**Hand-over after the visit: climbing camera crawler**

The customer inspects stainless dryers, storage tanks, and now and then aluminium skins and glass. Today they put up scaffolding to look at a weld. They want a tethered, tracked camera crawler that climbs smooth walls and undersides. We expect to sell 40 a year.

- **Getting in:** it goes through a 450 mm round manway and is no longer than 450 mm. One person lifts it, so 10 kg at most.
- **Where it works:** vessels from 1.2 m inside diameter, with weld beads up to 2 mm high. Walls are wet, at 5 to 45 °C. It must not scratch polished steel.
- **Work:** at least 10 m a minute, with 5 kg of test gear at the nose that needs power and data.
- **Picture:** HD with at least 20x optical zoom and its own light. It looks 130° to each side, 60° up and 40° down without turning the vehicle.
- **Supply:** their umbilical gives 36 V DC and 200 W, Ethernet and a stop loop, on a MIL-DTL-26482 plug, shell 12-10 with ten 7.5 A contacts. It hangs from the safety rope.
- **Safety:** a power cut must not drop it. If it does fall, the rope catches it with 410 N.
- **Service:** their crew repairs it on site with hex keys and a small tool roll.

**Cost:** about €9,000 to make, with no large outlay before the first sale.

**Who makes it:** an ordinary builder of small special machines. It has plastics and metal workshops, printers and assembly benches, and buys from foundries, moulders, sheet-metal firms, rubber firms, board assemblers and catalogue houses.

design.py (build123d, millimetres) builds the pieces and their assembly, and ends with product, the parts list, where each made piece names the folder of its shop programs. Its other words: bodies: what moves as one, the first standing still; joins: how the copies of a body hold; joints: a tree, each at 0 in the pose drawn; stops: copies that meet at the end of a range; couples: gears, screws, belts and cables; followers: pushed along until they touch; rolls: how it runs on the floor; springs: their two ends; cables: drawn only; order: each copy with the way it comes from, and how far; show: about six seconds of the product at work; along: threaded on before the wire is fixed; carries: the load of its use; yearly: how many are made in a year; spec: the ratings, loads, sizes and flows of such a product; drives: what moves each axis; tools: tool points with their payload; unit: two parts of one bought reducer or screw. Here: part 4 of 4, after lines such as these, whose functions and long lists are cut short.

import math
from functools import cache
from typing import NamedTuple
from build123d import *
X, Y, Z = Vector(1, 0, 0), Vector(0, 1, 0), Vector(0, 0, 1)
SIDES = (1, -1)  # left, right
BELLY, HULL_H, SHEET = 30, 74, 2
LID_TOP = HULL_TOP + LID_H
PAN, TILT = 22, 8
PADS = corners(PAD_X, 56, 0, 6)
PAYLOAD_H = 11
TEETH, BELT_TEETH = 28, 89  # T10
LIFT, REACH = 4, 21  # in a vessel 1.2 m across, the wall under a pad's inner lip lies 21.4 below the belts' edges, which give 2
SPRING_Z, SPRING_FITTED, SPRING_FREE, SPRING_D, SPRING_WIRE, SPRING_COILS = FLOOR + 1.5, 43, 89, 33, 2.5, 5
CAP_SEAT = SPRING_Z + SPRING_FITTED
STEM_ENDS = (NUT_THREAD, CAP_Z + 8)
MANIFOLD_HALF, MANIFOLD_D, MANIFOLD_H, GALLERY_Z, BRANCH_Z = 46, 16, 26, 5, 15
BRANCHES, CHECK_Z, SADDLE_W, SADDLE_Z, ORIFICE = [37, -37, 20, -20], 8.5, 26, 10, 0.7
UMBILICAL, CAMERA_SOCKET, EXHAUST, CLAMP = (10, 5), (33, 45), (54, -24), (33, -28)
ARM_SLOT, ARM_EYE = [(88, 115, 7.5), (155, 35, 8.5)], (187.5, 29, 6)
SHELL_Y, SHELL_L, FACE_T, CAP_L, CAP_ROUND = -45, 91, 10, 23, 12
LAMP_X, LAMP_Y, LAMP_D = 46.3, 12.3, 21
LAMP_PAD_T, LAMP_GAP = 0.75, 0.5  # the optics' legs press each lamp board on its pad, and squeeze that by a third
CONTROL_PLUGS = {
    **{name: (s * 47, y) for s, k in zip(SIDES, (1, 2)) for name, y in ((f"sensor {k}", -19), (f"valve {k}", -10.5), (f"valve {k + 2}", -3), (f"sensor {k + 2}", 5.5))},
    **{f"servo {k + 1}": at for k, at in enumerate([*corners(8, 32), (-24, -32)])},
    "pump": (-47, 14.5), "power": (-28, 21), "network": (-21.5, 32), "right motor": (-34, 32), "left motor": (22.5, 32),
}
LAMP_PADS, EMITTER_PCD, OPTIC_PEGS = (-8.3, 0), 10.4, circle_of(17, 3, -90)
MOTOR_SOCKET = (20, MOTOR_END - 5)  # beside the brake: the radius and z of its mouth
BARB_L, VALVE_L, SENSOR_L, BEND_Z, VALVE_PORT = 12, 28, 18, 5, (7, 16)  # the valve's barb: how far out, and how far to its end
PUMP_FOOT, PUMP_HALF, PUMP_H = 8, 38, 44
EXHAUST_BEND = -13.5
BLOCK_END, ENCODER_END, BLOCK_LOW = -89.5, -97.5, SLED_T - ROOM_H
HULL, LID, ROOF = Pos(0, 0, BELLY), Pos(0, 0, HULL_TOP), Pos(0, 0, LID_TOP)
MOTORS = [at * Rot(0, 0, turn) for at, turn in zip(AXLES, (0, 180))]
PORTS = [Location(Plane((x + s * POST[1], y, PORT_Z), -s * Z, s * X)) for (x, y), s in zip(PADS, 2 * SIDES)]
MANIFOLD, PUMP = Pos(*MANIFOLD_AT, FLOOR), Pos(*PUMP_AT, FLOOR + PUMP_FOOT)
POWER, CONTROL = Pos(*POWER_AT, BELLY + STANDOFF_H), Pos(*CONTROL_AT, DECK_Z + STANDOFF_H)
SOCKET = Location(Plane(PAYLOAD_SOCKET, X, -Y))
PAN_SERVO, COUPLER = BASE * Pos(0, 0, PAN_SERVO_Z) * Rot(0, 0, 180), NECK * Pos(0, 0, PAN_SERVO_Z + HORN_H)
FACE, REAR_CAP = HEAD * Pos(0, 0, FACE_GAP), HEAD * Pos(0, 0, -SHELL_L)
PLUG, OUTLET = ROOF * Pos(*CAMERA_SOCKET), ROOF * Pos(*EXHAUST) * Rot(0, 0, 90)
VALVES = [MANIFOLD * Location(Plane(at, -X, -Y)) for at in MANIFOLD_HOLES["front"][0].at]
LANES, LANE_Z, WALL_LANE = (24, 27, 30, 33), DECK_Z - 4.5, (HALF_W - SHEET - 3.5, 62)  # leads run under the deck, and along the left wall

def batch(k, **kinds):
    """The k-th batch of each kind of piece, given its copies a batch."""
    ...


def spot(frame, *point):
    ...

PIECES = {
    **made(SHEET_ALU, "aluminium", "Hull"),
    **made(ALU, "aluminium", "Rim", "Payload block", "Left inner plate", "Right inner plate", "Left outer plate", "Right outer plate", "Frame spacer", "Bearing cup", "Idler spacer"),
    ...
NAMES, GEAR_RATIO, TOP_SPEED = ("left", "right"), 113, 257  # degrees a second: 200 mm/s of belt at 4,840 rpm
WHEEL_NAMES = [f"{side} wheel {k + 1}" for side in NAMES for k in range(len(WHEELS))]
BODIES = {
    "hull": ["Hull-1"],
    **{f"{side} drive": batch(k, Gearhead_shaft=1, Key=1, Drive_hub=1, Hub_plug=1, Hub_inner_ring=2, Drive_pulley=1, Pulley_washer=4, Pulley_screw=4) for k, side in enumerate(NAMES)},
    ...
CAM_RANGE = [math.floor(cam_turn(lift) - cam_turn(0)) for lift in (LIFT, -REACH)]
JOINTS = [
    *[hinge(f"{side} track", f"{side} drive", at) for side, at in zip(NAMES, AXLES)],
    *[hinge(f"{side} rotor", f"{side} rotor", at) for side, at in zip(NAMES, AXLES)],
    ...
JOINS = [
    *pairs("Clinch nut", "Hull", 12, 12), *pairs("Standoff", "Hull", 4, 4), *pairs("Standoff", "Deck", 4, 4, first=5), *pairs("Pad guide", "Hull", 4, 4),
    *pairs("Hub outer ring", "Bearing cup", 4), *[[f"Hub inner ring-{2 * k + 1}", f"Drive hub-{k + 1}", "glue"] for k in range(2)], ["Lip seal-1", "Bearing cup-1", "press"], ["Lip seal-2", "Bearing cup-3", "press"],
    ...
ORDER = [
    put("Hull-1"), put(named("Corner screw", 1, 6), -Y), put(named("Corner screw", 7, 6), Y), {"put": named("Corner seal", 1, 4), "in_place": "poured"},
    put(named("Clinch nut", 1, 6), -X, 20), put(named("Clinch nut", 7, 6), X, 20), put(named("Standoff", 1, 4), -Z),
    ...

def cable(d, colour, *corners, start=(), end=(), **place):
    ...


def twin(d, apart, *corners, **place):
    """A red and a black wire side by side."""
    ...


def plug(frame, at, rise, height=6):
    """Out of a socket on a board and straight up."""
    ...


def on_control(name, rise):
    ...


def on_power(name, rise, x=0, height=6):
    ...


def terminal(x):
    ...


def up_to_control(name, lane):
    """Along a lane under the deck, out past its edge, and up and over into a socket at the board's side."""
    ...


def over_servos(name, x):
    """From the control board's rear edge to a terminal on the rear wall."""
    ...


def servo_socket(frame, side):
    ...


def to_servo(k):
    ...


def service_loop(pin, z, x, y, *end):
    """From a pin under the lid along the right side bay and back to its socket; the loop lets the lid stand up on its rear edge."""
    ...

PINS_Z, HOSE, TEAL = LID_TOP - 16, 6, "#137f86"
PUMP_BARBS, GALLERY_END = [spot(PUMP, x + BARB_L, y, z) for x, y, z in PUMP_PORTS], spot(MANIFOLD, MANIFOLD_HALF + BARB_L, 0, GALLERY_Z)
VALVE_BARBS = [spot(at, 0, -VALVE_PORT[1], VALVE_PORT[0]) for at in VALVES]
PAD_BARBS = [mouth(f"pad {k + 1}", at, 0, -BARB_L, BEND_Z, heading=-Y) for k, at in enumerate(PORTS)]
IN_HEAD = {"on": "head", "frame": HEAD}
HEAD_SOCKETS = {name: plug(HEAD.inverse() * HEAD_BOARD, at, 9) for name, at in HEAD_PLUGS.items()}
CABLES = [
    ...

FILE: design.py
    *[
        cable(1.2, colour, *[(x, y + s * k, z) for x, y, z in HEAD_SOCKETS[f"{side} lamp"]], (s * 30, 13 + s * k, -44), (s * 34, s * 1.8 * k, -20), *[(s * (LAMP_X + LAMP_PADS[0]), s * 1.8 * k, z) for z in (-10, LAMP_GAP)], **IN_HEAD)
        for s, side in zip(SIDES, NAMES) for k, colour in ((-3, "red"), (-1, "black"), (1, "grey"), (3, "grey"))
    ],
    cable(1.5, "grey", *HEAD_SOCKETS["encoder"], (-29, -5, -55), (-29, 5, -55), (-29, 5, BLOCK_END - 2), (-21, 5, BLOCK_END - 2), **IN_HEAD),
    # From the lid
    *[
        cable(1.8, colour, *service_loop((7 + 2.2 * k, 1.7 - 2.2 * k), 121.5, -68 - 2.2 * k, 166 + 2.2 * k, (dx - 7, 150 + 2.2 * k, 112), *on_power("supply", 50, dx, 10)[::-1]))
        for k, (colour, dx) in enumerate((("black", -3.5), ("black", -1.5), ("red", 1.5), ("red", 3.5)))
    ],
    cable(2, "yellow", *service_loop((6, 5), 121, -64.5, 160, (-21, 146, 108), *on_power("stop", 50)[::-1])),
    cable(3, "blue", (12, 9, PINS_Z), (12, 9, 118), (76, 9, 118), (76, 176, 122), (0, 176, 118), (0, 150, 104), (0, 150, 85), terminal(0)[1]),
    cable(3, "blue", (35, 42, PINS_Z), (35, 42, 118), (38, 20, 118), (70, 20, 118), (70, 168, 120), (8, 168, 116), (8, 150, 104), (8, 150, 85), terminal(8)[1]),
    cable(3, "grey", (31, 42, PINS_Z), (31, 42, 118.3), (22, 16, 118.3), (-82, 16, 118.3), (-82, 150, 114), (-45, 148, 107), (-30, 110, 92), *on_power("camera", 24, height=12)[::-1]),
    cable(2.5, "black", servo_socket(PAN_SERVO, 1), (-23, -113, 90), (-23, -104, 118), (-23, -85, 128), (-41, -20, 128), (-41, 2, 128), (-24, 2, 126), (-24, -26, 126), on_control("servo 5", 0)[0]),
    # In the hull
    cable(2, "grey", *on_power("control", 20, height=12), (-62, 27, 72), (-62, 27, 120.5), *plug(CONTROL, CONTROL_PLUGS["power"], 7, 12)[::-1]),  # flat, six cores
    cable(3, "grey", spot(SOCKET, 0, -2, -12), (81, -140, 84.6), (WALL_LANE[0], -122, WALL_LANE[1] - 2), (WALL_LANE[0], 72, WALL_LANE[1] - 2), (60, 96, 68), *on_power("payload", 16, height=12)[::-1]),
    cable(3, "blue", spot(SOCKET, 0, 2, -12), (81, -140, 89.6), (WALL_LANE[0], -122, WALL_LANE[1] + 2), (WALL_LANE[0], 76, WALL_LANE[1] + 2), (60, 118, 90), (16, 140, 92), *terminal(16)),
    *[wire for s, side in zip(SIDES, NAMES) for wire in twin(2.6, 5 * X, *on_power(f"{side} motor", 30, height=10), (s * 34, 100, 79.6), (s * 36, 135, 79.6), *terminal(s * 44))],
    *[cable(3.6, "black", spot(at, 0, *MOTOR_SOCKET), spot(at, 0, 44, MOTOR_SOCKET[1]), (s * 64, 148, 98), *terminal(s * 64)) for at, s in zip(MOTORS, SIDES)],
    *[cable(2.5, "grey", *over_servos(name, x)) for name, x in (("left motor", 80), ("right motor", -80), ("network", -14))],
    *twin(1.4, Vector(1.3, 1.3, 1.3), spot(PUMP, -25, 14, PUMP_H / 2), (-25, -20, 62), (-60, on_control("pump", 0)[0][1], 78), (-60, *on_control("pump", 7)[1][1:]), *on_control("pump", 7)[::-1]),
    *[cable(2.5, "black", *to_servo(k)) for k in range(4)],
    *[
        cable(2, "black", spot(at, 0, -7, VALVE_L - 4), spot(at, 0, -25, VALVE_L - 4), (s * lane, -150, 74), (s * lane, -128, 74), *up_to_control(f"valve {k + 1}", lane))
        for k, (at, s, lane) in enumerate(zip(VALVES, 2 * SIDES, (LANES[2], LANES[2], LANES[1], LANES[1])))
    ],
    *[
        cable(2, "grey", *[spot(MANIFOLD, x, MANIFOLD_D / 2 + 6, BRANCH_Z + z) for z in (6, 18)], *up_to_control(f"sensor {k + 1}", lane))
        for k, (x, lane) in enumerate(zip(BRANCHES, (LANES[3], LANES[3], LANES[0], LANES[0])))
    ],
    # Vacuum hoses: each pad to its valve, the gallery to the pump, and the pump to the silencer
    *[cable(HOSE, "white", (s * 62, -112, 84), (*VALVE_BARBS[k][:2], 84), VALVE_BARBS[k], start=PAD_BARBS[k]) for k, s in zip((0, 1), SIDES)],
    *[cable(HOSE, "white", (s * 83, -20, 84), (s * 83, -110, 96), (s * 45, -143, 104), (*VALVE_BARBS[k][:2], 96), VALVE_BARBS[k], start=PAD_BARBS[k]) for k, s in zip((2, 3), SIDES)],
    cable(HOSE, "white", GALLERY_END, (78, *GALLERY_END[1:]), (78, *PUMP_BARBS[0][1:]), PUMP_BARBS[0]),
    cable(HOSE, "white", PUMP_BARBS[1], (90, *PUMP_BARBS[1][1:]), (90, 32, 48), (86, 32, 128), (86, EXHAUST[1], LID_TOP + EXHAUST_BEND), spot(OUTLET, 0, -BARB_L, EXHAUST_BEND)),
]

FLOWS = [  # 0.8 bar is the deepest vacuum, not a pressure
    {"of": "air", "bar": 0.8, "in": [*PADS[0], STEM_ENDS[0] + 1], "out": spot(PORTS[0], 0, 1 - BARB_L, BEND_Z), "bore": 2},
    {"of": "air", "bar": 0.8, "in": spot(VALVES[0], 0, 1 - VALVE_PORT[1], VALVE_PORT[0]), "out": spot(MANIFOLD, MANIFOLD_HALF + BARB_L - 1, 0, GALLERY_Z), "bore": ORIFICE},
]

product = {
    "name": "Tracked suction crawler with inspection camera",
    "yearly": 40,
    "pieces": PIECES,
    "bodies": BODIES,
    "joins": JOINS,
    "joints": JOINTS,
    "stops": [
        stop for k in range(1, 5) for stop in (
            {"joint": f"pad {k}", "at": LIFT, "between": [f"Pad hub-{k}", f"Pad guide-{k}"]},
            {"joint": f"pad {k}", "at": -REACH, "between": [f"Stem cap-{k}", f"Pad guide-{k}"]},
        )
    ],
    "couples": [
        *[{"follows": f"{side} rotor", "drive": f"{side} track", "ratio": GEAR_RATIO, "between": batch(k, Motor_rotor=1, Gearhead_shaft=1), "unit": True} for k, side in enumerate(NAMES)],
        *[{"follows": f"{side} idler", "drive": f"{side} track", "between": batch(k, Idler_pulley=1, Drive_pulley=1), "belt": f"Belt-{k + 1}"} for k, side in enumerate(NAMES)],
        *[{"follows": name, "drive": f"{NAMES[k // 3]} track", "between": [f"Road wheel-{k + 1}", f"Drive pulley-{k // 3 + 1}"], "belt": f"Belt-{k // 3 + 1}"} for k, name in enumerate(WHEEL_NAMES)],
    ],
    "followers": [{"joint": f"pad {k}", "between": [f"Roller-{k}", f"Priming cam-{k}"], "toward": 1} for k in range(1, 5)],
    "springs": [{"copy": f"Pad spring-{k + 1}", "from": ["hull", [*at, SPRING_Z]], "to": [f"pad {k + 1}", [*at, CAP_SEAT]]} for k, at in enumerate(PADS)],
    "rolls": {"along": [0, -1, 0], "wheels": []},  # it runs on its belts, 280 a turn of the drive pulleys, and no wheel touches the floor
    "drives": [
        *[{"joint": f"{side} track", "by": batch(k, Motor_stator=1, Motor_rotor=1), "rated": 8.7, "peak": 15, "speed": TOP_SPEED, "brake": True} for k, side in enumerate(NAMES)],
        *[{"joint": f"cam {k + 1}", "by": batch(k, Servo=1, Servo_horn=1), "rated": 0.8, "peak": 4.1, "speed": 260} for k in range(4)],
        {"joint": "pan", "by": ["Servo-5", "Servo horn-5"], "rated": 0.8, "peak": 4.1, "speed": 60},
        {"joint": "tilt", "by": ["Tilt servo-1", "Tilt horn-1"], "rated": 0.8, "peak": 4.1, "speed": 60},
    ],
    "tools": [{"on": "Payload block-1", "at": [0, -150, BELLY - PAYLOAD_H], "payload_kg": 5}, {"on": "Window-1", "at": spot(FACE, 0, 0, FACE_T), "payload_kg": 0}],
    "cables": CABLES,
    "order": ORDER,
    "show": [
        {"move": {f"cam {k}": CAM_RANGE[0] for k in range(1, 5)}, "seconds": 0.4},
        *[{"move": {f"cam {k}": 0 for k in pair}, "seconds": 0.4} for pair in ((1, 4), (2, 3))],
        {"light": True, "seconds": 0.3},
        {"move": {"roll": 10 * TEETH, "left track": 360, "right track": 360, "pan": -PAN}, "seconds": 1.5, "steady": True},
        {"move": {"pan": -110, "tilt": 45}, "seconds": 1.5},
        {"move": {"pan": 60, "tilt": -35}, "seconds": 2},
        {"move": {"pan": 0, "tilt": 0}, "seconds": 1},
    ],
    "carries": [{"on": ["Payload block-1"], "newtons": 49}],
    "spec": {
        "grams": 8000, "size": [325, 400, 300], "volts": 36, "watts": 200, "flows": FLOWS,
        "loads": [{"on": "Tether arm-1", "newtons": 410, "way": [0, 1, 0], "at": spot(ROOF, 0, *ARM_EYE[:2])}],  # the rope catches three times the laden weight
    },
}
